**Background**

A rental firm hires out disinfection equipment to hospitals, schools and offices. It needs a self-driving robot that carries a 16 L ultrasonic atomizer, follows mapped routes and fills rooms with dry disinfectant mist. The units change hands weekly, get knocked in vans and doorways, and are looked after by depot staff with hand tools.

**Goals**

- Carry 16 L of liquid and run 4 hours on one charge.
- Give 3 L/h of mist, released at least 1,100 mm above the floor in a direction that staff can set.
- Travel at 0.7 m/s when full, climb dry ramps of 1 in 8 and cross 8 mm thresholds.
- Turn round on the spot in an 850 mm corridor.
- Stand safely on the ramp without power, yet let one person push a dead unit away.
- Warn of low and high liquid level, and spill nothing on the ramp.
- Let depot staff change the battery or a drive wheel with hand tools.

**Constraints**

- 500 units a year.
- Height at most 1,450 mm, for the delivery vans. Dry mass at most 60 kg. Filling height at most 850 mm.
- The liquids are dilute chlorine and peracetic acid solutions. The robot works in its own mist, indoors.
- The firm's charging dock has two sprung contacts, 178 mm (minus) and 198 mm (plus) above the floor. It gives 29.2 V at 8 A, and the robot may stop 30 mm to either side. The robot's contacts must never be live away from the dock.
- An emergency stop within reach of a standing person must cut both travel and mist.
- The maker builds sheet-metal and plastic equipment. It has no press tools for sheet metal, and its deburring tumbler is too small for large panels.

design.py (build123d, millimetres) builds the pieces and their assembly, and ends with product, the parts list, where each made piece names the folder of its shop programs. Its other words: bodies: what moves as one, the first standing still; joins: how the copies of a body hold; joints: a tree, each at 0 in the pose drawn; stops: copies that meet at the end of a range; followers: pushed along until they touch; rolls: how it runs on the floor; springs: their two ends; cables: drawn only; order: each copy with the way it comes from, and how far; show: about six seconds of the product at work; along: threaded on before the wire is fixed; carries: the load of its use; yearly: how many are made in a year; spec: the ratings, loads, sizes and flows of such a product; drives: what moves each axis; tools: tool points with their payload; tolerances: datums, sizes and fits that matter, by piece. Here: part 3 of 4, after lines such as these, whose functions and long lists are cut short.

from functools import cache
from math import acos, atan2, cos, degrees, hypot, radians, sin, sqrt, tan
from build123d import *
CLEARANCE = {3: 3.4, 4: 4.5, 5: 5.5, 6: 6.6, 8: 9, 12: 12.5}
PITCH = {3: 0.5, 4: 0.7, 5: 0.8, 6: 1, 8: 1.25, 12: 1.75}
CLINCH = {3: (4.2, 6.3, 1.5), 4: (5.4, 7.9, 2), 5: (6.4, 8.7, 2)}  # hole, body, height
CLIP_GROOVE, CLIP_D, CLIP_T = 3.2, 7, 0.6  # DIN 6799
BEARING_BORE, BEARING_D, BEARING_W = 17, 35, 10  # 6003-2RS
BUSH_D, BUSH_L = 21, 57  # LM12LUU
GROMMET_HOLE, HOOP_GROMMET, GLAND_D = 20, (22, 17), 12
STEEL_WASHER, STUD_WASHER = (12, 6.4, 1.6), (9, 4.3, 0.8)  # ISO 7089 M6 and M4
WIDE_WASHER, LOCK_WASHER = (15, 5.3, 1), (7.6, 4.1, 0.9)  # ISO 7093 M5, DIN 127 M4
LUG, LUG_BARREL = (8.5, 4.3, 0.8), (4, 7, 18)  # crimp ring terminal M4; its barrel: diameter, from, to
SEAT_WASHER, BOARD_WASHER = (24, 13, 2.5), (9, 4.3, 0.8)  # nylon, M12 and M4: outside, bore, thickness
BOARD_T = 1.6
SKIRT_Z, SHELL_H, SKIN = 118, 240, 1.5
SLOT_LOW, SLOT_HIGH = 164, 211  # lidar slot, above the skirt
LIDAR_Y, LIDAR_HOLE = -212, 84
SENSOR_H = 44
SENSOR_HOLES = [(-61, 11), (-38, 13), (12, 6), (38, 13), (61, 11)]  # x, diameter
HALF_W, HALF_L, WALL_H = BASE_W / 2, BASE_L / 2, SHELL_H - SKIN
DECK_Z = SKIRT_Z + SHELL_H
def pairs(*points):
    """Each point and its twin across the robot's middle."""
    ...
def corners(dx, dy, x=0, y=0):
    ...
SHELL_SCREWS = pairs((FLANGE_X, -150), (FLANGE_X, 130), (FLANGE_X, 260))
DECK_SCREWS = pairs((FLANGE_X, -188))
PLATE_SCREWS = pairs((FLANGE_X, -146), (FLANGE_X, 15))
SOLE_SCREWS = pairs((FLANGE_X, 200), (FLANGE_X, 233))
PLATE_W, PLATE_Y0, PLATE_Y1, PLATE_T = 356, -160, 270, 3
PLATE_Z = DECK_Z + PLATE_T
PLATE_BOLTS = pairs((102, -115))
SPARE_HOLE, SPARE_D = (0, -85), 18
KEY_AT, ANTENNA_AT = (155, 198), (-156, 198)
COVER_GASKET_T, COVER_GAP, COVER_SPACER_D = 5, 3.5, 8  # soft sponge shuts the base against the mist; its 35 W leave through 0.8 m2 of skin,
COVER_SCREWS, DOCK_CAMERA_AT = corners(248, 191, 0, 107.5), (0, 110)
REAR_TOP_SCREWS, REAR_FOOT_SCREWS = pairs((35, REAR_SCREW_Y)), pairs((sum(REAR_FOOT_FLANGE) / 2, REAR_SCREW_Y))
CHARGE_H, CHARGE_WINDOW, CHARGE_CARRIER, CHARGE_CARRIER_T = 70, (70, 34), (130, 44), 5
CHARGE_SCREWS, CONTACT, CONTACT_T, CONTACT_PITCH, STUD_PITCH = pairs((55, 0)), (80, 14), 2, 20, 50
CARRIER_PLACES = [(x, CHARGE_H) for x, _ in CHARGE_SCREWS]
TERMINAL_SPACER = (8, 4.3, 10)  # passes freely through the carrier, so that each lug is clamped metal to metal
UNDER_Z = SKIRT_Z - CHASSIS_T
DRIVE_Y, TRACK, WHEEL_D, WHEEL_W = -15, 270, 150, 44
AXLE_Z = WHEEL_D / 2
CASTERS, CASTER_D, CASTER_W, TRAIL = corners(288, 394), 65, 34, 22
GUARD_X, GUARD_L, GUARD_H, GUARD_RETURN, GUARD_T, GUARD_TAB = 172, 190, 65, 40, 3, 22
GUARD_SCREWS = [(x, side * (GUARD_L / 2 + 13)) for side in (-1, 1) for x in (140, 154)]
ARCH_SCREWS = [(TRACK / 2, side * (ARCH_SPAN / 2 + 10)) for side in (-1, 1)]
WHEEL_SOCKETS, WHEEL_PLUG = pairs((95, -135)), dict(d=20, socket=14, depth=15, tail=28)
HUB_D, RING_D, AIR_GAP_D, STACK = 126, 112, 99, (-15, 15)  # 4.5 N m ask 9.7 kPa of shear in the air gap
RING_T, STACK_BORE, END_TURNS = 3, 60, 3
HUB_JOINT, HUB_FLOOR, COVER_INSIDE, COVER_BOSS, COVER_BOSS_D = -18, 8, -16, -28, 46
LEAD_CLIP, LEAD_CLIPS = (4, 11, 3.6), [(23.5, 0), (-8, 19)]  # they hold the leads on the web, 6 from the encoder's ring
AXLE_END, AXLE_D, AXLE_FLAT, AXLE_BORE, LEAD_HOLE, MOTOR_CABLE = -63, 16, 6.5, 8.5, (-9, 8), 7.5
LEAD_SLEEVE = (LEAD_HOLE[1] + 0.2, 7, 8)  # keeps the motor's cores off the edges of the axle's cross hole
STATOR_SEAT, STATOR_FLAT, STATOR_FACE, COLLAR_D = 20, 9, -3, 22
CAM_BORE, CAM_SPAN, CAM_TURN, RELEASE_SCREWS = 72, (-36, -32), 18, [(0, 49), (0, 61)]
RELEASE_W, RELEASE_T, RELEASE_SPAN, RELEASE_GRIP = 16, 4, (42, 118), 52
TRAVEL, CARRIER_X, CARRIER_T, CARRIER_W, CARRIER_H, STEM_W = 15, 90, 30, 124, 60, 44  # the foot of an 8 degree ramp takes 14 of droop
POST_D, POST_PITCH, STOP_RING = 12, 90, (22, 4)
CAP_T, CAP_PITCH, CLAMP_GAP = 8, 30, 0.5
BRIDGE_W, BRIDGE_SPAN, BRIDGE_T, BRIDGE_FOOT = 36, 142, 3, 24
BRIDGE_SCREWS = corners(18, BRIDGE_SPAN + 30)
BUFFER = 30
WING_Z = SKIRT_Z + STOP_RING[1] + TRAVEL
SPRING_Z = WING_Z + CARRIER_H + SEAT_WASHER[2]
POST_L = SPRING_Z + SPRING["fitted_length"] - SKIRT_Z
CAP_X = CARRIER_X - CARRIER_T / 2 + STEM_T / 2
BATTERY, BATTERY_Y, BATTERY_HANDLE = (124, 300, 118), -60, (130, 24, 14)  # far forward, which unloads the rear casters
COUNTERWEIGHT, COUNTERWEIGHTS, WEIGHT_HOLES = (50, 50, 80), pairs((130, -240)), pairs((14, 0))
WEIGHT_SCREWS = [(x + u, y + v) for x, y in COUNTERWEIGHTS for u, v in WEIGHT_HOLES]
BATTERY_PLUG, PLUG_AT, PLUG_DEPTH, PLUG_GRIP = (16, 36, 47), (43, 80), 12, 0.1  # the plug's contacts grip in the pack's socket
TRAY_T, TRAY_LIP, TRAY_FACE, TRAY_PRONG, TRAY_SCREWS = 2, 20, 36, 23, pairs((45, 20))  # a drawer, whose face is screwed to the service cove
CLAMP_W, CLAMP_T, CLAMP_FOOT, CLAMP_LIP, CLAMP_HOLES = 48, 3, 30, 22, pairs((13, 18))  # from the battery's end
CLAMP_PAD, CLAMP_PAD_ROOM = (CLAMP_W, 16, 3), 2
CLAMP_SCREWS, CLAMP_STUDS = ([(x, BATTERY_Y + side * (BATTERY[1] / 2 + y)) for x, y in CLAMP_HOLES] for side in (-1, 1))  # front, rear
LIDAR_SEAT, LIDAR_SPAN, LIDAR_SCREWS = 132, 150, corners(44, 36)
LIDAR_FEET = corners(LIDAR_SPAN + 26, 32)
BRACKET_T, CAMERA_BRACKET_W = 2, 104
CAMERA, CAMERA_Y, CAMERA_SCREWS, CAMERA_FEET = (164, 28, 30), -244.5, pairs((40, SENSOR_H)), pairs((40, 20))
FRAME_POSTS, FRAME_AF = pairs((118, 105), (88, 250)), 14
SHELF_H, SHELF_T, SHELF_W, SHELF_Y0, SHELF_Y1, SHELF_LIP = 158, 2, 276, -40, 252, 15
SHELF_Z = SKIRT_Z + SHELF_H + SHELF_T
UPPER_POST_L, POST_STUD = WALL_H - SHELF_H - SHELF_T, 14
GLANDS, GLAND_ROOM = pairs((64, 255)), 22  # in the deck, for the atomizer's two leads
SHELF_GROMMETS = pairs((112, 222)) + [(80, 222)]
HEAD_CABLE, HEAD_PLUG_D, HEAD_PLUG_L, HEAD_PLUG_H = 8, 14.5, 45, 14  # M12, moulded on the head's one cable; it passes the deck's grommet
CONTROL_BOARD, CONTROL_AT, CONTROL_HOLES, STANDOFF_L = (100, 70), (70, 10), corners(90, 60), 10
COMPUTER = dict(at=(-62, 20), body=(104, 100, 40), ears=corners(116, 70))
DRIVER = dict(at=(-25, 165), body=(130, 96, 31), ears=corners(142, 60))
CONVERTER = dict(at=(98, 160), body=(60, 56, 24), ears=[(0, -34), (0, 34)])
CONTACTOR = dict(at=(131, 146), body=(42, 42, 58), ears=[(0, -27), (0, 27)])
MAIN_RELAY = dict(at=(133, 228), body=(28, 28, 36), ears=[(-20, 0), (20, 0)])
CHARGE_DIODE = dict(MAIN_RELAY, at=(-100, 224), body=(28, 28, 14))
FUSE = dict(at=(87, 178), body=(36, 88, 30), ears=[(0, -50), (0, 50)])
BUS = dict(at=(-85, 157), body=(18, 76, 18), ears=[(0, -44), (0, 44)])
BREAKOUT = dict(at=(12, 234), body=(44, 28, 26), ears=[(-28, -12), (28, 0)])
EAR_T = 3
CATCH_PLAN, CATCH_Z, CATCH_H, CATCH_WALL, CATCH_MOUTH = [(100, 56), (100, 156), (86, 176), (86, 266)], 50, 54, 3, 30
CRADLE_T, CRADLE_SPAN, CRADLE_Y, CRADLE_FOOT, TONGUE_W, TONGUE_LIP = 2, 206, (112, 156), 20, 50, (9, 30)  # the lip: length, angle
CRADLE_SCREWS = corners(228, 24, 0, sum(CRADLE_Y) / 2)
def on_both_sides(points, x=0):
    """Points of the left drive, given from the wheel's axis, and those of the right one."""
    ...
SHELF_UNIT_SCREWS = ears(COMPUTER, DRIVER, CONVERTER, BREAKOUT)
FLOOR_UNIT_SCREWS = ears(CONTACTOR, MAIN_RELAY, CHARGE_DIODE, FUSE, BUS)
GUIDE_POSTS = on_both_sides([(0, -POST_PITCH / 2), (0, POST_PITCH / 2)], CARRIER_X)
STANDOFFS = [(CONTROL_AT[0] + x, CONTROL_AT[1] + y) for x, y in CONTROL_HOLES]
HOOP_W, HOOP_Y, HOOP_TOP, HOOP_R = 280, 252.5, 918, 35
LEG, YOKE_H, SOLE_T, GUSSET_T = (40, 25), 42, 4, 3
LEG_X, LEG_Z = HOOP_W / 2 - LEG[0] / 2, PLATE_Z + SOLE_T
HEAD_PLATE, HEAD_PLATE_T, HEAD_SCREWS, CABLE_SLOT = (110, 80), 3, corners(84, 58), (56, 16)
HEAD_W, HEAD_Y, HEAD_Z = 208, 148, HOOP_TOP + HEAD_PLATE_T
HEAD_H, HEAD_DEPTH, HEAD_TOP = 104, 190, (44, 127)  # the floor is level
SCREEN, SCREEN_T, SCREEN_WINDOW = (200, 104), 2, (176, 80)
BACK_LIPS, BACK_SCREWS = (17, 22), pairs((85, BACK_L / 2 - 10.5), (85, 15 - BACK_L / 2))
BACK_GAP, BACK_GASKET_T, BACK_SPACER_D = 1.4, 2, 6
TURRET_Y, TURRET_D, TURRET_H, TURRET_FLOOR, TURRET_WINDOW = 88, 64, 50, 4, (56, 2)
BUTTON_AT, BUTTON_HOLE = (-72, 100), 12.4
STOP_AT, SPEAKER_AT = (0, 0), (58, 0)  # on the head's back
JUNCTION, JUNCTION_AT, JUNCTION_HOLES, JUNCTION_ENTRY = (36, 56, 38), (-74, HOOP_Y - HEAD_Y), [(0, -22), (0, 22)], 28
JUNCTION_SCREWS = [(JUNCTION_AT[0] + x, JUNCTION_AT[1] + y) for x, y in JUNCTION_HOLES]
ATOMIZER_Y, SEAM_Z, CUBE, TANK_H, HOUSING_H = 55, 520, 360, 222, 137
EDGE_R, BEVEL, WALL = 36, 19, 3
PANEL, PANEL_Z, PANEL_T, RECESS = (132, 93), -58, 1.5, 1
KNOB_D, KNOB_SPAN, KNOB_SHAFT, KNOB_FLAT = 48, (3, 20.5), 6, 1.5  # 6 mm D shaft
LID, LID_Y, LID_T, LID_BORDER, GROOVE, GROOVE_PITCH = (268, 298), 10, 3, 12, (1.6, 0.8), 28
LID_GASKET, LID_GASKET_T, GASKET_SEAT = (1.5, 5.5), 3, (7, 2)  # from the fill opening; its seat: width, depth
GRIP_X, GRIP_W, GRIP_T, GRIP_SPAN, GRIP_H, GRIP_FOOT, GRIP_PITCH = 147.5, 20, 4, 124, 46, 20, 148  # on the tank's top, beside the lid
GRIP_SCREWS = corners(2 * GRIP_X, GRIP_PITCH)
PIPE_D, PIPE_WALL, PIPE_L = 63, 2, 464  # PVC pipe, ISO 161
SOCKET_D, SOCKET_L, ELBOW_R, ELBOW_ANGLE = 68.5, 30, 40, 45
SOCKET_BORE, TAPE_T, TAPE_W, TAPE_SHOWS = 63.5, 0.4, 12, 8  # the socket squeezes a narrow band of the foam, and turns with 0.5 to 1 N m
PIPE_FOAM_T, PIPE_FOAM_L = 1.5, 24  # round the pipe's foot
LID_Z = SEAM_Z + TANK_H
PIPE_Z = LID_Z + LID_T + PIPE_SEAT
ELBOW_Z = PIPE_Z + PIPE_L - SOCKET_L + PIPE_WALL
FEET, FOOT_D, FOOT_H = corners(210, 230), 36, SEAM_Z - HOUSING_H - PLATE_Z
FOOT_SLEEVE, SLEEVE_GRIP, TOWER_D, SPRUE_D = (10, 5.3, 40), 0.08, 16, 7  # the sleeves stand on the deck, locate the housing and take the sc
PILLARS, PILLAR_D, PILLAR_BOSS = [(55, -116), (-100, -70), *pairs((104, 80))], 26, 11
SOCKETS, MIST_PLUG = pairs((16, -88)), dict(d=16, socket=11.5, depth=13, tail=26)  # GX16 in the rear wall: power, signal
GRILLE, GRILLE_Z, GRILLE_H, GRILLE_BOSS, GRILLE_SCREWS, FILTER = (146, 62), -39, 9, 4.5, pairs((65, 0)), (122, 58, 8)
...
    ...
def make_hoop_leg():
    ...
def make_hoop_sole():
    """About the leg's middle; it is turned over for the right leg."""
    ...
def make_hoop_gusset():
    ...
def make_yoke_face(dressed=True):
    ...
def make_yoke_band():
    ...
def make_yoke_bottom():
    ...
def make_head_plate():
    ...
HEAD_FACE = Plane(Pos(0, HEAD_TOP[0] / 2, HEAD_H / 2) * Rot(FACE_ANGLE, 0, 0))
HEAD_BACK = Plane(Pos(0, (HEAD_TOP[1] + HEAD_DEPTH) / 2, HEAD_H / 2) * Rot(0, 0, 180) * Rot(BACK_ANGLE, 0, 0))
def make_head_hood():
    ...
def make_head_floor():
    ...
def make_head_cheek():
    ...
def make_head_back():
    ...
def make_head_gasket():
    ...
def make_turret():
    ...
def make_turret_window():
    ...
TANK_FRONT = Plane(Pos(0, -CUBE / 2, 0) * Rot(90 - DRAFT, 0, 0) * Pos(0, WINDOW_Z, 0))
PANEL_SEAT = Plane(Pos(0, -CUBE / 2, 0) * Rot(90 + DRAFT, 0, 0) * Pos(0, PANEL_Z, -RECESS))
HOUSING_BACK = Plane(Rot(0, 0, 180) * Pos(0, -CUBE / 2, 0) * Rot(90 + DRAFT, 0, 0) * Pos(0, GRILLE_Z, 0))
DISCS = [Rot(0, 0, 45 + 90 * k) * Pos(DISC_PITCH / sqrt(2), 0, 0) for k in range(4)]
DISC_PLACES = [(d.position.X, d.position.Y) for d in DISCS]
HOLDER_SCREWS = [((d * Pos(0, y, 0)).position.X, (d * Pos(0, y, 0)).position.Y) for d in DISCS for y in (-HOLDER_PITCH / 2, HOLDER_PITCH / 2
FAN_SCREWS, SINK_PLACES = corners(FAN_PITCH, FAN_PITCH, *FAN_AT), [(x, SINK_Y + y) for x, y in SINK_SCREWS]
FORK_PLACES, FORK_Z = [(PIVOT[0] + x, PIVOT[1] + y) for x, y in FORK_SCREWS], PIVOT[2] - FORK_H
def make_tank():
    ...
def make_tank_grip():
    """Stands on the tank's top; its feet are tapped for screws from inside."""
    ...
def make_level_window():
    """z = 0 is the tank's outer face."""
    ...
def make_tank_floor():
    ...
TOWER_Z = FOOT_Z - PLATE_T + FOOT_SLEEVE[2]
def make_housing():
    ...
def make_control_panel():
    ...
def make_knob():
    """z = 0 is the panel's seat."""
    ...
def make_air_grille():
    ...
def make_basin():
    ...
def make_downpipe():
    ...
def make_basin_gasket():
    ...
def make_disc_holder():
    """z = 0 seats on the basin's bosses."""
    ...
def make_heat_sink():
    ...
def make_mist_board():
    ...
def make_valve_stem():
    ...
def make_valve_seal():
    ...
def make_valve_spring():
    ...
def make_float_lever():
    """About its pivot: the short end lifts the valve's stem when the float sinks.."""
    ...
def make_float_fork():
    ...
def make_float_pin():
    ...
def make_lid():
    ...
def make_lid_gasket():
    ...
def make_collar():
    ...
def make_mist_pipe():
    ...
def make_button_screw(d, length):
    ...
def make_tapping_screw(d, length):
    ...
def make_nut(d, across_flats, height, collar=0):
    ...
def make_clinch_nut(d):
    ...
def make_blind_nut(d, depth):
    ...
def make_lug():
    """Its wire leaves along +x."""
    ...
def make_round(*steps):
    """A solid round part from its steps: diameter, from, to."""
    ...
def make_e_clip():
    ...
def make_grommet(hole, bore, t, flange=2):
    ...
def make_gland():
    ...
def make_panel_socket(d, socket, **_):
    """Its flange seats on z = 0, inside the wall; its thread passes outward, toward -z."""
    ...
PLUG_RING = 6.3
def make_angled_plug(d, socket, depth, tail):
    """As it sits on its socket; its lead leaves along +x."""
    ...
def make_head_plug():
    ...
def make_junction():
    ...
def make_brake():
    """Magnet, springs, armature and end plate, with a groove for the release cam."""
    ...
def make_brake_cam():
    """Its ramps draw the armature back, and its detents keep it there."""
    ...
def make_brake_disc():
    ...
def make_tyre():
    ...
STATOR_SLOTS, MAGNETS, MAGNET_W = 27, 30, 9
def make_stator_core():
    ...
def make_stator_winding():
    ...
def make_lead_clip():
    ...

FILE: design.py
def make_magnet_ring():
    with BuildPart() as ring:
        spun([(RING_D / 2 - RING_T, STACK[0]), (RING_D / 2 - 0.03, STACK[0]), (RING_D / 2 - 0.03, STACK[1]), (RING_D / 2 - RING_T, STACK[1])])
        with Locations((0, 0, sum(STACK) / 2)), PolarLocations(AIR_GAP_D / 2 + 2.2, MAGNETS):
            Box(3.4, MAGNET_W, STACK[1] - STACK[0])
    return ring.part


def make_encoder_head():
    with BuildPart() as head:
        block((-28, -19), (-8, 8), (COVER_INSIDE + 2.5, STATOR_FACE))
    return head.part


CASTER_RACE, CASTER_AXLE = 8, CASTER_D / 2 - UNDER_Z  # below the chassis
FORK_DRUM, FORK_CHEEKS, FORK_REACH, FORK_T = 54, 46, TRAIL + 22, 3


def fork_plan(z, inset=0):
    """A drum round the swivel, blended into two flat cheeks that trail at +y."""
    with BuildSketch(level(z)) as plan:
        Circle(FORK_DRUM / 2 - inset)
        Rectangle(FORK_CHEEKS - 2 * inset, FORK_REACH + inset, align=(Align.CENTER, Align.MIN))
        fillet([v for v in plan.vertices() if 1 < v.Y < FORK_REACH - 1], 12 + inset)
    return plan.sketch


def make_caster_fork():
    top, foot, nose = -CASTER_RACE, CASTER_AXLE - 10, (-FORK_DRUM / 2 - 1, -22)
    with BuildPart() as fork:
        extrude(fork_plan(top), foot - top)
        extrude(fork_plan(top - FORK_T, FORK_T), foot - top, mode=Mode.SUBTRACT)
        with BuildSketch(Plane.YZ):  # the skirt sweeps back to the axle
            with BuildLine():
                Polyline(nose, (nose[0], top), (FORK_REACH, top), (FORK_REACH, CASTER_AXLE + 3), (FORK_REACH - 15, foot), (TRAIL - 6, foot))
                RadiusArc((TRAIL - 6, foot), nose, 160)
            make_face()
        extrude(amount=FORK_DRUM, both=True, mode=Mode.INTERSECT)
        with Locations(Pos(0, TRAIL, CASTER_AXLE) * Rot(0, 90, 0)):
            Cylinder(4, FORK_CHEEKS)
        for side in (1, -1):  # the axle's head and nut
            with BuildSketch(Plane.YZ.offset(side * FORK_CHEEKS / 2)):
                with Locations((TRAIL, CASTER_AXLE)):
                    RegularPolygon(6.5, 6, major_radius=False)
            extrude(amount=side * 4)
    return fork.part


def make_caster_wheel():
    with BuildPart() as wheel:
        Cylinder(CASTER_D / 2, CASTER_W)
        fillet(wheel.edges().filter_by(GeomType.CIRCLE), 15)
        Cylinder(8, 39.4)
        Cylinder(4.05, 40, mode=Mode.SUBTRACT)
    return wheel.part


def make_unit(unit, fins=0, terminals=()):
    """A boxed unit that stands on a flange with screw ears."""
    w, l, h = unit["body"]
    reach = [max(size / 2, *(abs(p[k]) + 5 for p in unit["ears"])) for k, size in enumerate((w, l))]
    with BuildPart() as box:
        extrude(panel(Plane.XY, (2 * reach[0], 2 * reach[1]), 3), EAR_T)
        extrude(panel(Plane.XY, (w, l), 3), h)
        if fins:
            with Locations((0, 0, h)), GridLocations((w - 16) / (fins - 1), 0, fins, 1):
                Box(4, l - 36, 8, mode=Mode.SUBTRACT)
        if terminals:
            posts(terminals, 6, h, h + 3)
        holes(level(EAR_T), unit["ears"], CLEARANCE[4], EAR_T)
    return box.part


def make_battery():
    length, width, rise = BATTERY_HANDLE
    with BuildPart() as pack:
        Box(*BATTERY, align=ABOVE)
        chamfer(pack.edges(), 3)
        extrude(hat(Plane((0, 0, BATTERY[2]), x_dir=(0, 1, 0), z_dir=(1, 0, 0)), length, rise, 15, 2), width / 2, both=True)
        extrude(panel(Plane.XZ.offset(-BATTERY[1] / 2), (BATTERY_PLUG[0] - PLUG_GRIP, BATTERY_PLUG[1]), 2, [PLUG_AT]), PLUG_DEPTH, mode=Mode.SUBTRACT)
    return pack.part


def make_battery_plug():
    with BuildPart() as plug:
        extrude(panel(Plane.XZ, BATTERY_PLUG[:2], 2), -BATTERY_PLUG[2])
    return plug.part


def make_lidar():
    with BuildPart() as lidar:
        spun(broken([(0, 0), (40, 0), (40, 30, 2), (26, 30), (24, 72, 3), (0, 72)]))
        holes(level(8), LIDAR_SCREWS, 3, 8)
    return lidar.part


def make_depth_camera():
    """z = 0 is its back; it looks along +z."""
    w, depth, h = CAMERA
    with BuildPart() as camera:
        extrude(panel(Plane.XY, (w, h), 8), depth)
        for x, d in SENSOR_HOLES:
            holes(level(depth), [(x, 0)], d - 3, 1)
        holes(level(8), [(x, 0) for x, _ in CAMERA_SCREWS], 3, 8)
    return camera.part


def make_screen():
    with BuildPart() as screen:
        extrude(panel(Plane.XY, SCREEN, 2), SCREEN_T)
        extrude(panel(Plane.XY, (SCREEN_WINDOW[0] - 1, SCREEN_WINDOW[1] - 1), 3), -12)
    return screen.part


def make_stop_head():
    with BuildPart() as head:
        posts([(0, 0)], 40, 20, 39)
        fillet(head.edges().sort_by(Axis.Z)[-1], 7)
        posts([(0, 0)], 20, 11, 20)
    return head.part


def make_key_switch():
    with BuildPart() as switch:
        add(make_round((22, -22, 0), (29.5, 0, 14)))
        extrude(panel(level(14), (2.5, 20), 1), 22)
    return switch.part


def make_contact_block():
    with BuildPart() as contacts:
        block((-15, 15), (-18, 18), (-46, -22))
    return contacts.part

def make_potentiometer():
    """z = 0 seats on the back of the housing's wall."""
    with BuildPart() as body:
        add(make_round((16.5, -8.5, 0), (7, 0, 7)))
        block((-7, 7), (-17.5, 0), (-3.5, -2))  # lugs
        block((7.35, 8.25), (-1.1, 1.1), (-0.5, 1.5))  # locating tab
        holes(level(7), [(0, 0)], KNOB_SHAFT + 0.1, 8.5)
    return body.part


def make_potentiometer_shaft():
    with BuildPart() as shaft:
        posts([(0, 0)], KNOB_SHAFT, -1.4, 20)
        block((-KNOB_SHAFT, KNOB_SHAFT), (KNOB_FLAT, KNOB_SHAFT), (10, 20), Mode.SUBTRACT)
    return shaft.part


def make_fan_frame():
    """Hangs from z = 0, its outlet, and blows upward."""
    with BuildPart() as frame:
        extrude(panel(Plane.XY, (FAN, FAN), 4), -FAN_H)
        holes(Plane.XY, [(0, 0)], 76.4, FAN_H)
        holes(Plane.XY, corners(FAN_PITCH, FAN_PITCH), 4.3, FAN_H)
        posts([(0, 0)], 35, 0, -3)
        posts([(0, 0)], 8, -3, -18)
        with Locations((0, 0, -1.5)), PolarLocations(27, 4, 45):
            Box(24, 3, 3)
    return frame.part


def make_fan_rotor():
    with BuildPart() as rotor:
        posts([(0, 0)], 35, -3.5, -FAN_H + 1)
        with Locations((0, 0, -14)), PolarLocations(26, 7), Locations(Rot(40, 0, 0)):
            Box(20.5, 22, 1.2)
        posts([(0, 0)], 8.1, -3.5, -18.1, mode=Mode.SUBTRACT)
    return rotor.part


def make_disc_seal():
    """A U-section ring round the disc's rim, drawn at its free height."""
    a, b, c, h, t = DISC_OPENING / 2, DISC_D / 2, SEAL_D / 2, SEAL_H / 2, DISC_T / 2
    with BuildPart() as seal:
        spun([(a, -h), (c, -h), (c, h), (a, h), (a, t), (b, t), (b, -t), (a, -t)])
    return seal.part


def make_float():
    with BuildPart() as body:
        posts([(0, 0)], FLOAT[0], 0, -FLOAT[1])
        holes(Plane.XY, [(0, 0)], 4, 11)
    return body.part


def make_strainer():
    with BuildPart() as strainer:
        posts([(0, 0)], STRAINER_D, 0, STRAINER_H)
        posts([(0, 0)], STRAINER_D - 2 * STRAINER_WALL, 0, STRAINER_H - STRAINER_WALL, mode=Mode.SUBTRACT)
        with Locations((0, 0, 1)), PolarLocations(STRAINER_D / 2, 16):
            Box(3 * STRAINER_WALL, 3, STRAINER_H - 3, align=ABOVE, mode=Mode.SUBTRACT)
    return strainer.part


def make_pad(size, thickness, screws=()):
    with BuildPart() as pad:
        extrude(panel(Plane.XY, size, 2), thickness)
        if screws:
            holes(level(thickness), screws, BOARD_WASHER[0], thickness)
    return pad.part


def make_elbow():
    """A socket fitting for 63 mm pipe; its mouth leans toward -y."""
    bore, seat = PIPE_D / 2 - PIPE_WALL, SOCKET_BORE / 2
    socket = [(seat, 0), (SOCKET_D / 2, 0), (SOCKET_D / 2, SOCKET_L), (bore, SOCKET_L), (bore, SOCKET_L - PIPE_WALL), (seat, SOCKET_L - PIPE_WALL)]
    mouth = Plane(Pos(0, -ELBOW_R, SOCKET_L) * Rot(ELBOW_ANGLE, 0, 0) * Pos(0, ELBOW_R, SOCKET_L) * Rot(180, 0, 0))
    with BuildPart() as elbow:
        spun(socket)
        with BuildSketch(level(SOCKET_L)):
            Circle(PIPE_D / 2 + 0.8)
            Circle(bore, mode=Mode.SUBTRACT)
        revolve(axis=Axis((0, -ELBOW_R, SOCKET_L), (1, 0, 0)), revolution_arc=ELBOW_ANGLE)
        revolve(outline(Plane(mouth.origin, mouth.x_dir, -mouth.y_dir), socket), Axis(mouth.origin, mouth.z_dir))
    return elbow.part


# ---------------------------------------------------------------- where things stand
UP, DOWN, ORIGIN = Rot(0, 0, 0), Rot(180, 0, 0), [(0, 0)]
SIDES = [Pos(0, DRIVE_Y, 0) * Rot(0, 0, turn) for turn in (0, 180)]  # left, right
WHEELS = [side * Pos(TRACK / 2, 0, AXLE_Z) * Rot(0, 90, 0) for side in SIDES]
RELEASES = [wheel * Rot(0, 0, turn) for wheel, turn in zip(WHEELS, (0, 180))]  # y points to the rear on both sides
CASTER_FRAMES = [Pos(x, y, UNDER_Z) * Rot(0, 0, 0 if y < 0 else 180) for x, y in CASTERS]
REAR = Pos(0, HALF_L, SKIRT_Z) * Rot(90, 0, 0)  # z points into the base
CAMERA_BACK = Pos(0, CAMERA_Y, SKIRT_Z) * Rot(90, 0, 0)
HEAD, ATOMIZER, SIDEWAYS = Pos(0, HEAD_Y, HEAD_Z), Pos(0, ATOMIZER_Y, SEAM_Z), Plane.YZ.location
FACE, BACK, SEAT, INLET = HEAD * HEAD_FACE.location, HEAD * HEAD_BACK.location, ATOMIZER * PANEL_SEAT.location, ATOMIZER * HOUSING_BACK.location
PIN = ATOMIZER * Pos(PIVOT[0], PIVOT[1] + FORK_W / 2, PIVOT[2]) * Rot(-90, 0, 0)
BRIDGE_Z, CAP_Z, YOKE_Z = SKIRT_Z + POST_L + BRIDGE_T, AXLE_Z - AXLE_FLAT - CAP_T, HOOP_TOP - YOKE_H
CONTROL_Z, FAN_Z, HOLDER_Z = SHELF_Z - SHELF_T + STANDOFF_L, UNDER_BASIN - DUCT_DROP, UNDER_BASIN - HOLDER_BOSS
DISC_Z, BATTERY_Z = UNDER_BASIN - SEAL_ROOM / 2, SKIRT_Z + TRAY_T
COVER_FACE = REAR * Pos(0, 0, -COVER_GAP - SKIN)
CLAMPS = [Pos(0, BATTERY_Y, BATTERY_Z) * Rot(0, 0, turn) * Pos(0, BATTERY[1] / 2, 0) for turn in (180, 0)]  # front, rear
BATTERY_SOCKET = Pos(PLUG_AT[0], BATTERY_Y + BATTERY[1] / 2 - PLUG_DEPTH, BATTERY_Z + PLUG_AT[1])
STOP_FACE, SINK = BACK * Pos(*STOP_AT, BACK_GAP + SKIN), ATOMIZER * Pos(0, SINK_Y, SINK_Z) * DOWN
MIST_PORTS = [INLET * Pos(-x, z - GRILLE_Z, -WALL) * DOWN * Rot(0, 0, 180 if x > 0 else 0) for x, z in SOCKETS]
WHEEL_PORTS = [Pos(x, y, SKIRT_Z) * Rot(0, 0, 180 if x > 0 else 0) for x, y in WHEEL_SOCKETS]
HEAD_PORT = Pos(*BREAKOUT["at"], SHELF_Z) * Pos(-BREAKOUT["body"][0] / 2, 0, HEAD_PLUG_H) * Rot(0, -90, 0)
HEAD_JUNCTION = HEAD * Pos(*JUNCTION_AT, SKIN)
BUFFERS = on_both_sides(ORIGIN, CARRIER_X)
STUDS, TERMINALS = corners(STUD_PITCH, CONTACT_PITCH, 0, CHARGE_H), [(0, CHARGE_H + k * CONTACT_PITCH / 2) for k in (-1, 1)]  # minus, plus
LUGS = [COVER_FACE * Pos(*place, TERMINAL_SPACER[2] - CHARGE_CARRIER_T) * Rot(0, 0, turn) for place, turn in zip(TERMINALS, (225, 135))]
HEAD_PLACES = [(x, HOOP_Y + y) for x, y in HEAD_SCREWS]
CONTACTOR_POLES = [(13, 13), (4, 13), (-13, 4), (-13, -6), (10, -10)]  # two in, two out, and the coil's plug
RELAY_POLES = [(-7, 8), (7, 8), (-7, -8), (7, -8)]  # two for the coil, two for the contact
DIODE_POLES = [(-7, 8), (-7, -8), (7, -8)]  # the plug for sense and ground, out, in
FUSE_POLES, BUS_POLES = [(x, 16 * k) for x in (-12, 12) for k in range(-2, 3)] + [(0, -38)], [(0, 12 * k - 30) for k in range(6)]
JUNCTION_POLES, BREAKOUT_POLES = [(0, 14 * k - 21) for k in range(4)], [(10 * k - 15, 0) for k in range(4)]
DRIVER_POLES, CONVERTER_POLES = [(14, 39), (36, 39), (50, -39)], [(-18, -20), (-6, -20), (8, 20), (20, 20), (8, -20)]


def at(points, z, way=UP, frame=UP):
    return [frame * Pos(x, y, z) * way for x, y in points]


def within(frames, *places):
    return [frame * place for frame in frames for place in places]


def each(piece, places):
    return [place * piece for place in places]


if __name__ == "__main__":
    m3x8, m4x8, m4x10, m5x8, m6x20 = (make_button_screw(*size) for size in ((3, 8), (4, 8), (4, 10), (5, 8), (6, 20)))
    tapping_29, tapping_35 = make_tapping_screw(2.9, 9.5), make_tapping_screw(3.5, 9.5)
    clinch_m4, clinch_m5, thin_m12, switch_nut = make_clinch_nut(4), make_clinch_nut(5), make_nut(12, 18, 6), make_ring(29, 22, 6)
    mist_socket, mist_plug = make_panel_socket(**MIST_PLUG), make_angled_plug(**MIST_PLUG)
    bearing_seats = within(WHEELS, Pos(0, 0, HUB_FLOOR), Pos(0, 0, INNER_BEARING))
    assembly = Compound(children=[
        Pos(0, 0, UNDER_Z) * make_chassis_plate(),  # Chassis plate-1
        # Wheel drives
        *each(make_axle(), WHEELS),  # Axle
        *each(make_ring(*LEAD_SLEEVE), within(WHEELS, Pos(AXLE_BORE / 2, 0, LEAD_HOLE[0]) * Rot(0, 90, 0))),  # Lead sleeve
        *each(make_stator_core(), WHEELS),  # Wheel stator
        *each(make_stator_winding(), WHEELS),  # Wheel stator winding
        *each(make_lead_clip(), within(WHEELS, *at(LEAD_CLIPS, STATOR_FACE))),  # Lead clip
        *each(make_encoder_head(), WHEELS),  # Encoder head
        *each(make_ring(22.8, BEARING_BORE, BEARING_W), bearing_seats),  # Wheel bearing inner ring
        *each(make_ring(BEARING_D, 23.3, BEARING_W), bearing_seats),  # Wheel bearing outer ring
        *each(make_wheel_hub(), WHEELS),  # Wheel hub
        *each(make_magnet_ring(), WHEELS),  # Wheel rotor
        *each(make_tyre(), WHEELS),  # Tyre
        *each(make_hub_cover(), WHEELS),  # Hub cover
        *each(make_ring(56, 40, 1.5), within(WHEELS, Pos(0, 0, COVER_INSIDE))),  # Encoder ring
        *each(make_button_screw(3, 12), within(WHEELS, *at(HUB_SCREW_PLACES, -OUTER_FACE, DOWN))),  # Hub screw
        *each(make_brake(), WHEELS),  # Wheel brake
        *each(make_brake_disc(), WHEELS),  # Wheel brake disc
        *each(make_brake_cam(), RELEASES),  # Wheel brake cam
        *each(make_release_lever(), RELEASES),  # Release lever
        *each(m4x8, within(RELEASES, *at(RELEASE_SCREWS, CAM_SPAN[1] + RELEASE_T))),  # Release screw
        *each(make_panel_socket(**WHEEL_PLUG), WHEEL_PORTS),  # Wheel socket
        *each(make_nut(WHEEL_PLUG["d"], 23, 2.5), at(WHEEL_SOCKETS, UNDER_Z, DOWN)),  # Wheel socket nut
        *each(make_angled_plug(**WHEEL_PLUG), WHEEL_PORTS),  # Wheel plug
        # Suspension
        *each(make_wheel_carrier(), within(SIDES, Pos(CARRIER_X - CARRIER_T / 2, 0, AXLE_Z) * SIDEWAYS)),  # Wheel carrier
        *each(make_axle_cap(), at(on_both_sides(ORIGIN, CAP_X), CAP_Z)),  # Axle cap
        *each(m6x20, at(on_both_sides([(0, -CAP_PITCH / 2), (0, CAP_PITCH / 2)], CAP_X), CAP_Z, DOWN)),  # Cap screw
        *each(make_ring(BUSH_D, POST_D + 0.04, BUSH_L), at(GUIDE_POSTS, WING_Z + CARRIER_H - BUSH_L)),  # Ball bush
        *each(make_guide_post(), at(GUIDE_POSTS, SKIRT_Z)),  # Guide post
        *each(make_stop_ring(), at(GUIDE_POSTS, SKIRT_Z)),  # Stop ring
        *each(make_ring(*SEAT_WASHER), at(GUIDE_POSTS, WING_Z + CARRIER_H)),  # Spring seat
        *each(make_suspension_spring(), at(GUIDE_POSTS, SPRING_Z)),  # Suspension spring
        *each(make_suspension_bridge(), at(BUFFERS, SKIRT_Z)),  # Suspension bridge
        *each(make_round((BUFFER, -BUFFER, 0), (8, 0, 20)), at(BUFFERS, BRIDGE_Z - BRIDGE_T)),  # Rubber buffer
        *each(make_nut(8, 13, 6.8, 2), at(BUFFERS, BRIDGE_Z)),  # Buffer nut
        *each(make_ring(*STEEL_WASHER), at(GUIDE_POSTS, UNDER_Z, DOWN)),  # Guide washer
        *each(make_button_screw(6, 16), at(GUIDE_POSTS, UNDER_Z - STEEL_WASHER[2], DOWN) + at(GUIDE_POSTS, BRIDGE_Z)),  # Guide screw
        *each(m5x8, at(on_both_sides(BRIDGE_SCREWS, CARRIER_X), SKIRT_Z + BRIDGE_T)),  # Bridge screw
        *each(make_wheel_guard(), within(SIDES, Pos(0, 0, UNDER_Z))),  # Wheel guard
        *each(m5x8, at(on_both_sides(GUARD_SCREWS), UNDER_Z - GUARD_T, DOWN)),  # Guard screw
        *each(make_inner_cheek(), within(SIDES, Pos(CARRIER_X - BRIDGE_W / 2 - SKIN, 0, SKIRT_Z) * SIDEWAYS)),  # Inner cheek
        *each(make_outer_cheek(), within(SIDES, Pos(CARRIER_X + BRIDGE_W / 2, 0, SKIRT_Z) * SIDEWAYS)),  # Outer cheek
        *each(make_wheel_arch(), within(SIDES, Pos(0, 0, SKIRT_Z))),  # Wheel arch
        *each(m5x8, at(on_both_sides(ARCH_SCREWS), SKIRT_Z + SKIN)),  # Arch screw
        *each(make_counterweight(), at(COUNTERWEIGHTS, SKIRT_Z)),  # Counterweight
        *each(m6x20, at(WEIGHT_SCREWS, UNDER_Z, DOWN)),  # Counterweight screw
        # Catch tank
        Pos(0, 0, CATCH_Z) * make_cradle(),  # Cradle-1
        *each(make_button_screw(5, 6), at(CRADLE_SCREWS, UNDER_Z - CRADLE_T, DOWN)),  # Cradle screw
        Pos(0, 0, CATCH_Z) * make_catch_tank(),  # Catch tank-1
        # Casters
        *each(make_round((12, 0, 20), (48, -CASTER_RACE, 0)), CASTER_FRAMES),  # Caster stem
        *each(make_caster_fork(), CASTER_FRAMES),  # Caster fork
        *each(make_caster_wheel(), within(CASTER_FRAMES, Pos(0, TRAIL, CASTER_AXLE) * Rot(0, 90, 0))),  # Caster wheel
        *each(make_nut(12, 18, 10.8, 3), at(CASTERS, SKIRT_Z)),  # Caster nut
        # Sensors at the front
        Pos(0, CAMERA_Y, SKIRT_Z) * make_camera_bracket(),  # Camera bracket-1
        CAMERA_BACK * Pos(0, SENSOR_H, 0) * make_depth_camera(),  # Depth camera-1
        *each(m3x8, at(CAMERA_SCREWS, -BRACKET_T, DOWN, CAMERA_BACK)),  # Camera screw
        Pos(0, LIDAR_Y, SKIRT_Z) * make_lidar_bracket(),  # Lidar bracket-1
        Pos(0, LIDAR_Y, SKIRT_Z + LIDAR_SEAT) * make_lidar(),  # Lidar-1
        *each(m3x8, at(LIDAR_SCREWS, SKIRT_Z + LIDAR_SEAT - BRACKET_T, DOWN, Pos(0, LIDAR_Y))),  # Lidar screw
        *each(m5x8, at(CAMERA_FEET, SKIRT_Z + BRACKET_T, UP, Pos(0, CAMERA_Y)) + at(LIDAR_FEET, SKIRT_Z + BRACKET_T, UP, Pos(0, LIDAR_Y))),  # Bracket screw
        # Supply
        Pos(0, 0, SKIRT_Z) * make_battery_tray(),  # Battery tray-1
        *each(make_round((5, 0, 12)), at(CLAMP_STUDS, SKIRT_Z)),  # Tray stud
        *each(clinch_m4, at(TRAY_SCREWS, SKIN + TRAY_T, UP, COVER_FACE)),  # Tray nut
        Pos(0, BATTERY_Y, BATTERY_Z) * make_battery(),  # Battery-1
        BATTERY_SOCKET * make_battery_plug(),  # Battery plug-1
        *each(make_pad(CLAMP_PAD[:2], CLAMP_PAD[2]), within(CLAMPS, Pos(0, CLAMP_PAD[1] / 2 - CLAMP_LIP, BATTERY[2] + CLAMP_PAD_ROOM - CLAMP_PAD[2]))),  # Battery pad
        *each(make_battery_clamp(), CLAMPS),  # Battery clamp
        *each(make_button_screw(5, 10), at(CLAMP_SCREWS, BATTERY_Z + CLAMP_T)),  # Tray screw
        *each(make_nut(5, 8, 4.7, 1.5), at(CLAMP_STUDS, BATTERY_Z + CLAMP_T)),  # Clamp nut
        Pos(*FUSE["at"], SKIRT_Z) * make_unit(FUSE, terminals=FUSE_POLES),  # Fuse holder-1
        Pos(*BUS["at"], SKIRT_Z) * make_unit(BUS, terminals=BUS_POLES),  # Negative bus-1
        Pos(*CONTACTOR["at"], SKIRT_Z) * make_unit(CONTACTOR, terminals=CONTACTOR_POLES),  # Contactor-1
        Pos(*MAIN_RELAY["at"], SKIRT_Z) * make_unit(MAIN_RELAY, terminals=RELAY_POLES),  # Relay-1
        Pos(*CHARGE_DIODE["at"], SKIRT_Z) * make_unit(CHARGE_DIODE, terminals=DIODE_POLES),  # Charge diode-1
        *each(m4x8, at(FLOOR_UNIT_SCREWS, SKIRT_Z + EAR_T)),  # Switchgear screw
        # Frame and shelf
        *each(make_lower_post(), at(FRAME_POSTS, SKIRT_Z)),  # Lower post
        *each(make_upper_post(), at(FRAME_POSTS, SHELF_Z)),  # Upper post
        *each(m6x20, at(FRAME_POSTS, UNDER_Z, DOWN) + at(FRAME_POSTS[:2], PLATE_Z) + at(FRAME_POSTS[2:], LEG_Z)),  # Frame screw
        Pos(0, 0, SHELF_Z) * make_shelf(),  # Shelf-1
        *each(make_grommet(GROMMET_HOLE, 15, SHELF_T), at(SHELF_GROMMETS, SHELF_Z)),  # Shelf grommet
        Pos(*COMPUTER["at"], SHELF_Z) * make_unit(COMPUTER, fins=11),  # Computer-1
        Pos(*DRIVER["at"], SHELF_Z) * make_unit(DRIVER, fins=13, terminals=DRIVER_POLES),  # Wheel driver-1
        Pos(*CONVERTER["at"], SHELF_Z) * make_unit(CONVERTER, fins=6, terminals=CONVERTER_POLES),  # Converter-1
        *each(clinch_m4, at(SHELF_UNIT_SCREWS, SHELF_Z - SHELF_T, DOWN)),  # Shelf nut
        *each(m4x8, at(SHELF_UNIT_SCREWS, SHELF_Z + EAR_T)),  # Shelf screw
        *each(make_ring(CLINCH[3][0], 3, STANDOFF_L), at(STANDOFFS, SHELF_Z - SHELF_T)),  # Standoff
        Pos(*CONTROL_AT, CONTROL_Z) * make_control_board(),  # Control board-1
        *each(m3x8, at(STANDOFFS, CONTROL_Z + BOARD_T)),  # Control board screw
        Pos(*BREAKOUT["at"], SHELF_Z) * make_unit(BREAKOUT, terminals=BREAKOUT_POLES),  # Breakout box-1
        HEAD_PORT * make_round((12, 0, 8)),  # Head socket-1
        HEAD_PORT * make_head_plug(),  # Head plug-1
        # Shell
        Pos(0, 0, SKIRT_Z) * make_shell(),  # Shell-1
        Pos(0, 0, SKIRT_Z + SLOT_LOW - SKIN) * make_slot_floor(),  # Slot floor-1
        Pos(0, LIDAR_Y, SKIRT_Z + SLOT_LOW - SKIN) * DOWN * make_lidar_collar(),  # Lidar collar-1
        Pos(0, 0, SKIRT_Z + SLOT_LOW) * make_slot_wall(),  # Slot wall-1
        Pos(0, 0, SKIRT_Z + SLOT_HIGH) * make_brow(),  # Brow-1
        REAR * make_rear_panel(),  # Rear panel-1
        *each(clinch_m4, at(SHELL_SCREWS + REAR_FOOT_SCREWS, SKIRT_Z + SKIN)),  # Skirt nut
        *each(clinch_m4, at(DECK_SCREWS + PLATE_SCREWS + SOLE_SCREWS + REAR_TOP_SCREWS, DECK_Z - 2 * SKIN, DOWN)),  # Flange nut
        *each(clinch_m4, at(COVER_SCREWS, SKIN, UP, REAR) + at(CARRIER_PLACES, SKIN, UP, COVER_FACE)),  # Rear nut
        *each(m4x10, at(SHELL_SCREWS + REAR_FOOT_SCREWS, UNDER_Z, DOWN)),  # Shell screw
        COVER_FACE * make_service_cover(),  # Service cover-1
        COVER_FACE * Pos(0, 0, SKIN) * make_cover_gasket(),  # Cover gasket-1
        *each(make_ring(COVER_SPACER_D, 4.3, COVER_GAP), at(COVER_SCREWS, SKIN, UP, COVER_FACE)),  # Cover spacer
        *each(m4x10, at(COVER_SCREWS + TRAY_SCREWS, 0, DOWN, COVER_FACE)),  # Cover screw
        COVER_FACE * Pos(*DOCK_CAMERA_AT) * DOWN * make_round((12, -12, 0), (26, 0, 6), (10, 6, 6.5)),  # Dock camera-1
        COVER_FACE * Pos(0, CHARGE_H, -CHARGE_CARRIER_T) * make_contact_carrier(),  # Contact carrier-1
        *each(make_charging_contact(), at(TERMINALS, -CHARGE_CARRIER_T - CONTACT_T, UP, COVER_FACE)),  # Charging contact
        *each(make_round((4, 0, 16)), at(STUDS, -CHARGE_CARRIER_T - CONTACT_T, UP, COVER_FACE)),  # Contact stud
        *each(make_ring(*STUD_WASHER), at(STUDS, 0, UP, COVER_FACE)),  # Contact washer
        *each(make_nut(4, 7, 3.2, 1.8), at(STUDS, STUD_WASHER[2], UP, COVER_FACE)),  # Contact nut
        *each(make_round((4, 0, 20)), at(TERMINALS, -CHARGE_CARRIER_T - CONTACT_T, UP, COVER_FACE)),  # Terminal stud
        *each(make_ring(*TERMINAL_SPACER), at(TERMINALS, -CHARGE_CARRIER_T, UP, COVER_FACE)),  # Terminal spacer
        *each(make_lug(), LUGS),  # Ring terminal
        *each(make_ring(*LOCK_WASHER), within(LUGS, Pos(0, 0, LUG[2]))),  # Terminal washer
        *each(make_nut(4, 7, 3.2), within(LUGS, Pos(0, 0, LUG[2] + LOCK_WASHER[2]))),  # Terminal nut
        *each(m4x10, at(CARRIER_PLACES, -CHARGE_CARRIER_T, DOWN, COVER_FACE)),  # Carrier screw
        REAR * Pos(*KEY_AT) * DOWN * make_key_switch(),  # Key switch-1
        REAR * Pos(*KEY_AT, SKIN) * switch_nut,  # Key switch nut-1
        REAR * Pos(*KEY_AT) * DOWN * make_contact_block(),  # Key switch contacts-1
        REAR * Pos(*ANTENNA_AT) * DOWN * make_round((12, -12, 0), (40, 0, 10)),  # Antenna-1
        *each(thin_m12, at([ANTENNA_AT], SKIN, UP, REAR) + at([(0, TURRET_Y), BUTTON_AT], HEAD_H - SKIN, DOWN, HEAD) + at([DOCK_CAMERA_AT], SKIN, UP, COVER_FACE)),  # Panel nut
        # Deck
        Pos(0, 0, DECK_Z - SKIN) * make_deck(),  # Deck-1
        Pos(0, 0, DECK_Z) * make_mounting_plate(),  # Mounting plate-1
        *each(clinch_m5, at(PLATE_BOLTS, DECK_Z - SKIN, DOWN)),  # Deck nut
        *each(make_blind_nut(5, 9), at(under_atomizer(FEET), DECK_Z - SKIN, DOWN)),  # Foot nut
        *each(make_grommet(*HOOP_GROMMET, SKIN, PLATE_T), [Pos(-LEG_X, HOOP_Y, DECK_Z), Pos(0, HOOP_Y, HEAD_Z + SKIN)]),  # Deck grommet
        *each(make_gland(), at(GLANDS, DECK_Z)),  # Cable gland
        *each(make_nut(GLAND_D, 18, 6), at(GLANDS, DECK_Z - SKIN, DOWN)),  # Gland nut
        Pos(*DOWNPIPE[0], PLATE_Z) * make_grommet(DOWNPIPE_GROMMET, DOWNPIPE_D - 0.6, PLATE_T),  # Downpipe grommet-1
        Pos(*DOWNPIPE[0], DOWNPIPE_Z) * make_downpipe(),  # Downpipe-1
        *each(make_round((SPARE_D + 0.3, -5, 0), (SPARE_D + 3, 0, 1)), at([SPARE_HOLE], PLATE_Z) + at(FEET, TRAY_Z, UP, ATOMIZER)),  # Hole plug
        *each(m4x8, at(DECK_SCREWS, DECK_Z)),  # Deck screw
        *each(m4x10, at(PLATE_SCREWS + REAR_TOP_SCREWS, PLATE_Z)),  # Plate screw
        *each(make_button_screw(4, 12), at(SOLE_SCREWS, LEG_Z)),  # Sole screw
        *each(m5x8, at(PLATE_BOLTS, PLATE_Z)),  # Plate bolt
        # Hoop
        *each(make_hoop_sole(), [Pos(LEG_X, HOOP_Y, PLATE_Z), Pos(-LEG_X, HOOP_Y, LEG_Z) * Rot(0, 180, 0)]),  # Hoop sole
        *each(make_hoop_leg(), at(pairs((LEG_X, HOOP_Y)), LEG_Z)),  # Hoop leg
        *each(make_hoop_gusset(), at([(HOOP_W / 2, HOOP_Y), (-HOOP_W / 2 - GUSSET_T, HOOP_Y)], LEG_Z, SIDEWAYS)),  # Hoop gusset
        *each(make_yoke_face(), at([(0, HOOP_Y - LEG[1] / 2 + SKIN), (0, HOOP_Y + LEG[1] / 2)], YOKE_Z, Rot(90, 0, 0))),  # Yoke face
        Pos(0, HOOP_Y, YOKE_Z) * make_yoke_band(),  # Yoke band-1
        Pos(0, HOOP_Y, YOKE_Z) * make_yoke_bottom(),  # Yoke bottom-1
        Pos(0, HOOP_Y, HOOP_TOP) * make_head_plate(),  # Head plate-1
        # Head
        HEAD * make_head_floor(),  # Head floor-1
        HEAD * make_head_hood(),  # Head hood-1
        *each(make_head_cheek(), at([(HEAD_W / 2 - SKIN, 0), (-HEAD_W / 2, 0)], 0, SIDEWAYS, HEAD)),  # Head cheek

        *each(clinch_m5, at(HEAD_PLACES, HEAD_Z + SKIN)),  # Head nut
        *each(m5x8, at(HEAD_PLACES, HOOP_TOP, DOWN)),  # Head screw
        HEAD_JUNCTION * make_junction(),  # Head junction-1
        *each(m3x8, at(JUNCTION_SCREWS, 0, DOWN, HEAD)),  # Junction screw
        *each(make_clinch_nut(3), at(BACK_SCREWS, -SKIN, DOWN, BACK)),  # Back nut
        BACK * make_head_gasket(),  # Head gasket-1
        *each(make_ring(BACK_SPACER_D, 3.2, BACK_GAP), at(BACK_SCREWS, 0, UP, BACK)),  # Back spacer
        BACK * Pos(0, 0, BACK_GAP) * make_head_back(),  # Head back-1
        *each(m3x8, at(BACK_SCREWS, BACK_GAP + SKIN, UP, BACK)),  # Back screw
        BACK * Pos(*SPEAKER_AT, BACK_GAP) * make_round((40, -2.5, 0), (20, -5.5, -2.5)),  # Speaker-1
        STOP_FACE * make_round((22, -22, 0), (29.5, 0, 11)),  # Emergency stop button-1
        STOP_FACE * make_stop_head(),  # Emergency stop head-1
        STOP_FACE * Pos(0, 0, -SKIN) * DOWN * switch_nut,  # Emergency stop nut-1
        STOP_FACE * make_contact_block(),  # Emergency stop contacts-1
        FACE * make_screen(),  # Screen-1
        HEAD * Pos(0, TURRET_Y, HEAD_H) * make_turret(),  # Turret-1
        HEAD * Pos(0, TURRET_Y, HEAD_H + TURRET_FLOOR) * make_round((12, -14, 0), (32, 0, 26), (14, 26, 40)),  # Ceiling camera-1
        HEAD * Pos(0, TURRET_Y, HEAD_H + TURRET_H - TURRET_WINDOW[1]) * make_turret_window(),  # Turret window-1
        HEAD * Pos(*BUTTON_AT, HEAD_H) * make_round((12, -20, 0), (15, 0, 1.5), (9, 1.5, 2)),  # Start button-1
        # Atomizer housing
        ATOMIZER * make_housing(),  # Housing-1
        *each(make_ring(*FOOT_SLEEVE), at(FEET, TOWER_Z, DOWN, ATOMIZER)),  # Foot sleeve
        *each(make_ring(*WIDE_WASHER), at(FEET, TOWER_Z, UP, ATOMIZER)),  # Foot washer
        *each(make_button_screw(5, 50), at(FEET, TOWER_Z + WIDE_WASHER[2], UP, ATOMIZER)),  # Foot screw
        SEAT * make_control_panel(),  # Control panel-1
        SEAT * Pos(0, 0, RECESS - WALL) * make_potentiometer(),  # Potentiometer-1
        SEAT * Pos(0, 0, RECESS - WALL) * make_potentiometer_shaft(),  # Potentiometer shaft-1
        SEAT * make_nut(7, 10, 2.5),  # Potentiometer nut-1
        SEAT * make_knob(),  # Knob-1
        INLET * make_pad(FILTER[:2], FILTER[2]),  # Air filter-1
        INLET * make_air_grille(),  # Air grille-1
        *each(make_tapping_screw(2.9, 13), at(GRILLE_SCREWS, GRILLE_H, UP, INLET)),  # Grille screw
        MIST_PORTS[0] * mist_socket,  # Power socket-1
        MIST_PORTS[1] * mist_socket,  # Signal socket-1
        *each(make_nut(MIST_PLUG["d"], 18, 2), within(MIST_PORTS, Pos(0, 0, -WALL) * DOWN)),  # Socket nut
        MIST_PORTS[0] * mist_plug,  # Power plug-1
        MIST_PORTS[1] * mist_plug,  # Signal plug-1
        # Mist driver
        SINK * make_heat_sink(),  # Heat sink-1
        SINK * Pos(0, 0, SINK_H) * make_pad((SINK_W, SINK_L), PAD_T, MIST_HOLES),  # Thermal pad-1
        *each(make_ring(*BOARD_WASHER), at(MIST_HOLES, SINK_H, UP, SINK)),  # Board washer
        SINK * Pos(0, 0, MIST_BOARD_Z) * make_mist_board(),  # Mist board-1
        *each(m3x8, at(MIST_HOLES, MIST_BOARD_Z + BOARD_T, UP, SINK)),  # Mist board screw
        *each(tapping_35, at(SINK_SCREWS, SINK_FOOT[1], UP, SINK)),  # Sink screw
        # Basin
        ATOMIZER * make_basin(),  # Basin-1
        *each(make_tapping_screw(3.5, 13), at(PILLARS, TRAY_Z, UP, ATOMIZER)),  # Basin screw
        ATOMIZER * Pos(0, 0, TRAY_Z) * make_basin_gasket(),  # Basin gasket-1
        *each(make_round((DISC_D, -DISC_T / 2, DISC_T / 2)), at(DISC_PLACES, DISC_Z, UP, ATOMIZER)),  # Piezo disc
        *each(make_disc_seal(), at(DISC_PLACES, DISC_Z, UP, ATOMIZER)),  # Disc seal
        *each(make_disc_holder(), within([ATOMIZER * Pos(0, 0, HOLDER_Z)], *DISCS)),  # Disc holder
        *each(tapping_29, at(HOLDER_SCREWS, HOLDER_Z - HOLDER_T, DOWN, ATOMIZER)),  # Holder screw
        ATOMIZER * Pos(*FAN_AT, FAN_Z) * make_fan_frame(),  # Fan-1
        ATOMIZER * Pos(*FAN_AT, FAN_Z) * make_fan_rotor(),  # Fan rotor-1
        *each(make_tapping_screw(3.5, 32), at(FAN_SCREWS, FAN_Z - FAN_H, DOWN, ATOMIZER)),  # Fan screw
        ATOMIZER * Pos(*SWITCH_AT, BASIN_Z) * make_round((8, -15, SWITCH_STEM), (14, 1.5, 5), (19, 14, 32)),  # Level switch-1
        ATOMIZER * Pos(*SWITCH_AT, BASIN_Z) * make_ring(14, 8, 1.8),  # Level switch seal-1
        ATOMIZER * Pos(*SWITCH_AT, UNDER_BASIN) * DOWN * make_nut(8, 13, 4),  # Level switch nut-1
        ATOMIZER * Pos(*DRAIN_AT, OVERFLOW_Z) * DOWN * make_ring(OVERFLOW_D, OVERFLOW_BORE, OVERFLOW_Z - BASIN_Z + OVERFLOW_SEAT[1]),  # Overflow tube-1
        ATOMIZER * Pos(*PIVOT[:2], FORK_Z) * make_float_fork(),  # Float fork-1
        *each(tapping_29, at(FORK_PLACES, FORK_Z + LEVER_T, UP, ATOMIZER)),  # Fork screw
        ATOMIZER * Pos(*PIVOT) * make_float_lever(),  # Float lever-1
        ATOMIZER * Pos(*PIVOT) * Pos(FLOAT_ARM, 0, PIVOT_DROP - LEVER_T) * make_float(),  # Float-1
        ATOMIZER * Pos(*PIVOT) * Pos(FLOAT_ARM, 0, PIVOT_DROP) * m4x10,  # Float screw-1
        PIN * make_float_pin(),  # Float pin-1
        *each(make_e_clip(), [PIN * Pos(0, 0, -PIVOT_CLIP_AT - CLIP_T - 0.02), ATOMIZER * Pos(*VALVE_AT, VALVE_Z - VALVE_CLIP_AT - CLIP_T - 0.05)]),  # E-clip
        # Tank and pipe
        ATOMIZER * make_tank(),  # Tank-1
        ATOMIZER * TANK_FRONT.location * make_level_window(),  # Level window-1
        *each(make_tank_grip(), at(pairs((GRIP_X, 0)), TANK_H, UP, ATOMIZER)),  # Tank grip
        *each(make_ring(*STUD_WASHER), at(GRIP_SCREWS, TANK_H - WALL, DOWN, ATOMIZER)),  # Grip washer
        *each(m4x8, at(GRIP_SCREWS, TANK_H - WALL - STUD_WASHER[2], DOWN, ATOMIZER)),  # Grip screw
        ATOMIZER * make_tank_floor(),  # Tank floor-1
        ATOMIZER * Pos(*VALVE_AT, VALVE_Z) * make_valve_stem(),  # Valve stem-1
        ATOMIZER * Pos(*VALVE_AT, VALVE_SEAT_Z) * make_valve_seal(),  # Valve seal-1
        ATOMIZER * Pos(*VALVE_AT, -VALVE_SPRING["fitted_length"]) * make_valve_spring(),  # Valve spring-1
        ATOMIZER * Pos(*VALVE_AT, TANK_FLOOR_Z + WALL) * make_strainer(),  # Strainer-1
        Pos(0, ATOMIZER_Y, LID_Z) * make_lid(),  # Lid-1
        Pos(0, ATOMIZER_Y, LID_Z - LID_GASKET_T) * make_lid_gasket(),  # Lid gasket-1
        Pos(0, ATOMIZER_Y, LID_Z + LID_T) * make_collar(),  # Collar-1
        Pos(0, ATOMIZER_Y, PIPE_Z) * make_mist_pipe(),  # Mist pipe-1
        Pos(0, ATOMIZER_Y, PIPE_Z) * make_ring(PIPE_D + 2 * PIPE_FOAM_T, PIPE_D, PIPE_FOAM_L),  # Pipe foam-1
        Pos(0, ATOMIZER_Y, ELBOW_Z - TAPE_SHOWS) * make_ring(PIPE_D + 2 * TAPE_T, PIPE_D, TAPE_W),  # Sealing tape-1
        Pos(0, ATOMIZER_Y, ELBOW_Z) * make_elbow(),  # Elbow-1
    ])


# ---------------------------------------------------------------- the product
WHITE, BLACK, PEARL = "#f3f4f2 paint", "#222222 paint", "#e9e9ee plastic"
DC01, S235, ALUMINIUM, ALUMINIUM_SHEET = "steel DC01", "mild steel S235", "aluminium 6061-T6", "aluminium 5052-H32"
X, Y, Z = Vector(1, 0, 0), Vector(0, 1, 0), Vector(0, 0, 1)


def made(material, finish, *names, **more):
    return {name: dict(folder=name.lower().replace(" ", "_"), material=material, finish=finish, **more) for name in names}


def standard(size, *names, **more):
    return {name: dict(bought=size, **more) for name in names}


def unit(name, sold_as, material, finish, grams, *threads, **more):
    return {name: dict(bought=sold_as, material=material, finish=finish, grams=grams, **({"threads": list(threads)} if threads else {}), **more)}


def thread(d, z0, z1, male=True, pitch=None, place=(0, 0)):
    return {"male": male, "d": d, "pitch": pitch or PITCH[d], "from": [*place, z0], "to": [*place, z1]}


def plug_thread(d, socket, **_):
    return thread(d, -socket, PLUG_RING - socket, False, 1)


def copies(name, *numbers):
    """One number: that many copies from the first. Two: from and to."""
    first, last = numbers if len(numbers) == 2 else (1, numbers[0])
    return [f"{name}-{k}" for k in range(first, last + 1)]


def share(name, count, side):
    """The copies that belong to the left (0) or the right (1) drive."""
    return copies(name, side * count + 1, (side + 1) * count)


def joined(how, one, others):
    return [[other, one, how] for other in ([others] if isinstance(others, str) else others)]


def spot(frame, x=0, y=0, z=0):
    return (frame * Pos(x, y, z)).position


def way_of(frame):
    return frame.z_axis.direction


def put(names, way=None, travel=40):
    return {"put": [names] if isinstance(names, str) else names, **({} if way is None else {"from": way, "travel": travel})}


def group(name, *steps):
    return {"group": name, "steps": list(steps)}


CASTER = "swivel caster 65 x 34 polyurethane, steel fork, stem M12 x 20, 113 high, 50 kg"
STATOR = "frameless outer-rotor brushless motor 112 x 36, 24 V 100 W, 4.5 N m, N35H, Hall sensors"
ENCODER, STOP = "magnetic ring encoder 56 mm, 1024 lines", "mushroom emergency stop switch for a 22 mm hole, latching, 2 NC"
KEY, POT = "on-off key switch for a 22 mm hole, 1 NO", "10k panel potentiometer, M7 bush, 6 mm D shaft"
BLOWER, DISC = "axial fan with brushless motor 80 x 80 x 25, 24 V 3 W, 64 m3/h, IP68", "piezo mist disc 20 mm, 1.7 MHz, 28 W, 12 ohm, glazed, with silicone seal"
LEVEL = f"two-point float level switch M8, PP, two reed contacts, for levels of {LOW_LEVEL} and {HIGH_LEVEL}, with seal and nut"
BRAKE = "spring-applied brake 80 x 17, 5 N m, 24 V 10 W (4 W held open), with latching release cam and its microswitch"
SOCKET_BOX = "breakout box with keyed socket M12, 17 pins, 1.5 A, and four plug-in terminal blocks"

# Every screw that clamps metal to metal goes in with medium thread lock. The M6 screws are tightened to 5 N m, the upper posts to 3.
pieces = {
    **made(S235, BLACK, "Chassis plate", "Wheel guard", "Suspension bridge", "Lidar bracket", "Camera bracket"),
    **made(S235, "zinc steel", "Axle cap", "Battery tray", "Battery clamp", "Counterweight"), **made(DC01, "zinc steel", "Wheel arch"),
    **made(S235, "red paint", "Release lever"), **made("ABS", "black plastic", "Inner cheek", "Outer cheek"), **made("HDPE", "black plastic", "Catch tank"),
    **made(DC01, WHITE, "Shell", "Rear panel", "Slot floor", "Slot wall", "Brow", "Deck", "Service cover", "Yoke face", "Yoke band", "Yoke bottom"),
    **made(ALUMINIUM_SHEET, WHITE, "Mounting plate", "Head floor", "Head hood", "Head cheek", "Head back"),
    **made(ALUMINIUM_SHEET, "aluminium", "Shelf"), **made(ALUMINIUM_SHEET, BLACK, "Cradle"),
    **made(S235, WHITE, "Hoop sole", "Hoop leg", "Hoop gusset", "Head plate"),
    **made(ALUMINIUM, "aluminium", "Wheel hub", "Hub cover", "Lower post"),
    **made(ALUMINIUM, "aluminium", "Upper post", threads=[thread(6, -POST_STUD, -2)]),
    **made(ALUMINIUM, "black anodised aluminium", "Wheel carrier"), **made(ALUMINIUM, WHITE, "Turret"), **made("aluminium 6063-T6", "aluminium", "Heat sink"),
    **made("steel C45", "blackened steel", "Axle"), **made("hardened shaft steel", "steel", "Guide post"),
    **made("spring steel", "blackened steel", "Suspension spring"), **made("stainless steel 316", "stainless steel", "Valve spring"),
    **made("stainless steel 316", "stainless steel", "Float lever", "Float fork", "Float pin", "Tank grip"), **made("copper", "nickel", "Charging contact"),
    **made("acetal (POM)", "black plastic", "Contact carrier"), **made("PTFE", "white plastic", "Valve stem"),
    **made("rubber NR", "black rubber", "Stop ring"), **made("foam", "black foam", "Head gasket", "Basin gasket", "Lid gasket", "Cover gasket", "Lidar collar"),
    **made("silicone", "white rubber", "Valve seal"),
    **made("ABS", PEARL, "Housing", "Tank", "Tank floor", "Collar", "Air grille"), **made("ABS", "white plastic", "Knob"), **made("ABS", "#3a3c3b plastic", "Lid"),
    **made("PP", "grey plastic", "Basin"), **made("PP-GF30", "grey plastic", "Disc holder"),
    **made("PVC", PEARL, "Mist pipe"), **made("PVC", "dark grey plastic", "Downpipe"),
    **made("acrylic", "#1c1c1c plastic", "Control panel", "Level window"), **made("acrylic", "#555857 plastic", "Turret window"),
    **made("FR4", "green", "Control board", "Mist board"),
    **standard("ISO7380 M3x8", "Camera screw", "Lidar screw", "Control board screw", "Back screw", "Junction screw"), **standard("ISO7380 M3x12", "Hub screw"),
    **standard("ISO7380 M3x8", "Mist board screw", finish="stainless steel"),
    **standard("ISO7380 M4x8", "Switchgear screw", "Shelf screw", "Release screw"), **standard("ISO7380 M4x8", "Deck screw", "Grip screw", finish="stainless steel"),
    **standard("ISO7380 M4x10", "Shell screw", "Carrier screw", "Cover screw"), **standard("ISO7380 M4x10", "Plate screw", "Float screw", finish="stainless steel"),
    **standard("ISO7380 M4x12", "Sole screw", finish="stainless steel"), **standard("ISO7380 M5x10", "Tray screw"), **standard("ISO7380 M5x6", "Cradle screw"),
    **standard("ISO7380 M5x8", "Bridge screw", "Bracket screw", "Arch screw", "Head screw"), **standard("ISO7380 M5x50", "Foot screw", finish="stainless steel"),
    **standard("ISO7380 M5x8", "Guard screw", "Plate bolt", finish="blackened steel"), **standard("ISO7380 M6x20", "Cap screw", "Frame screw", "Counterweight screw"),
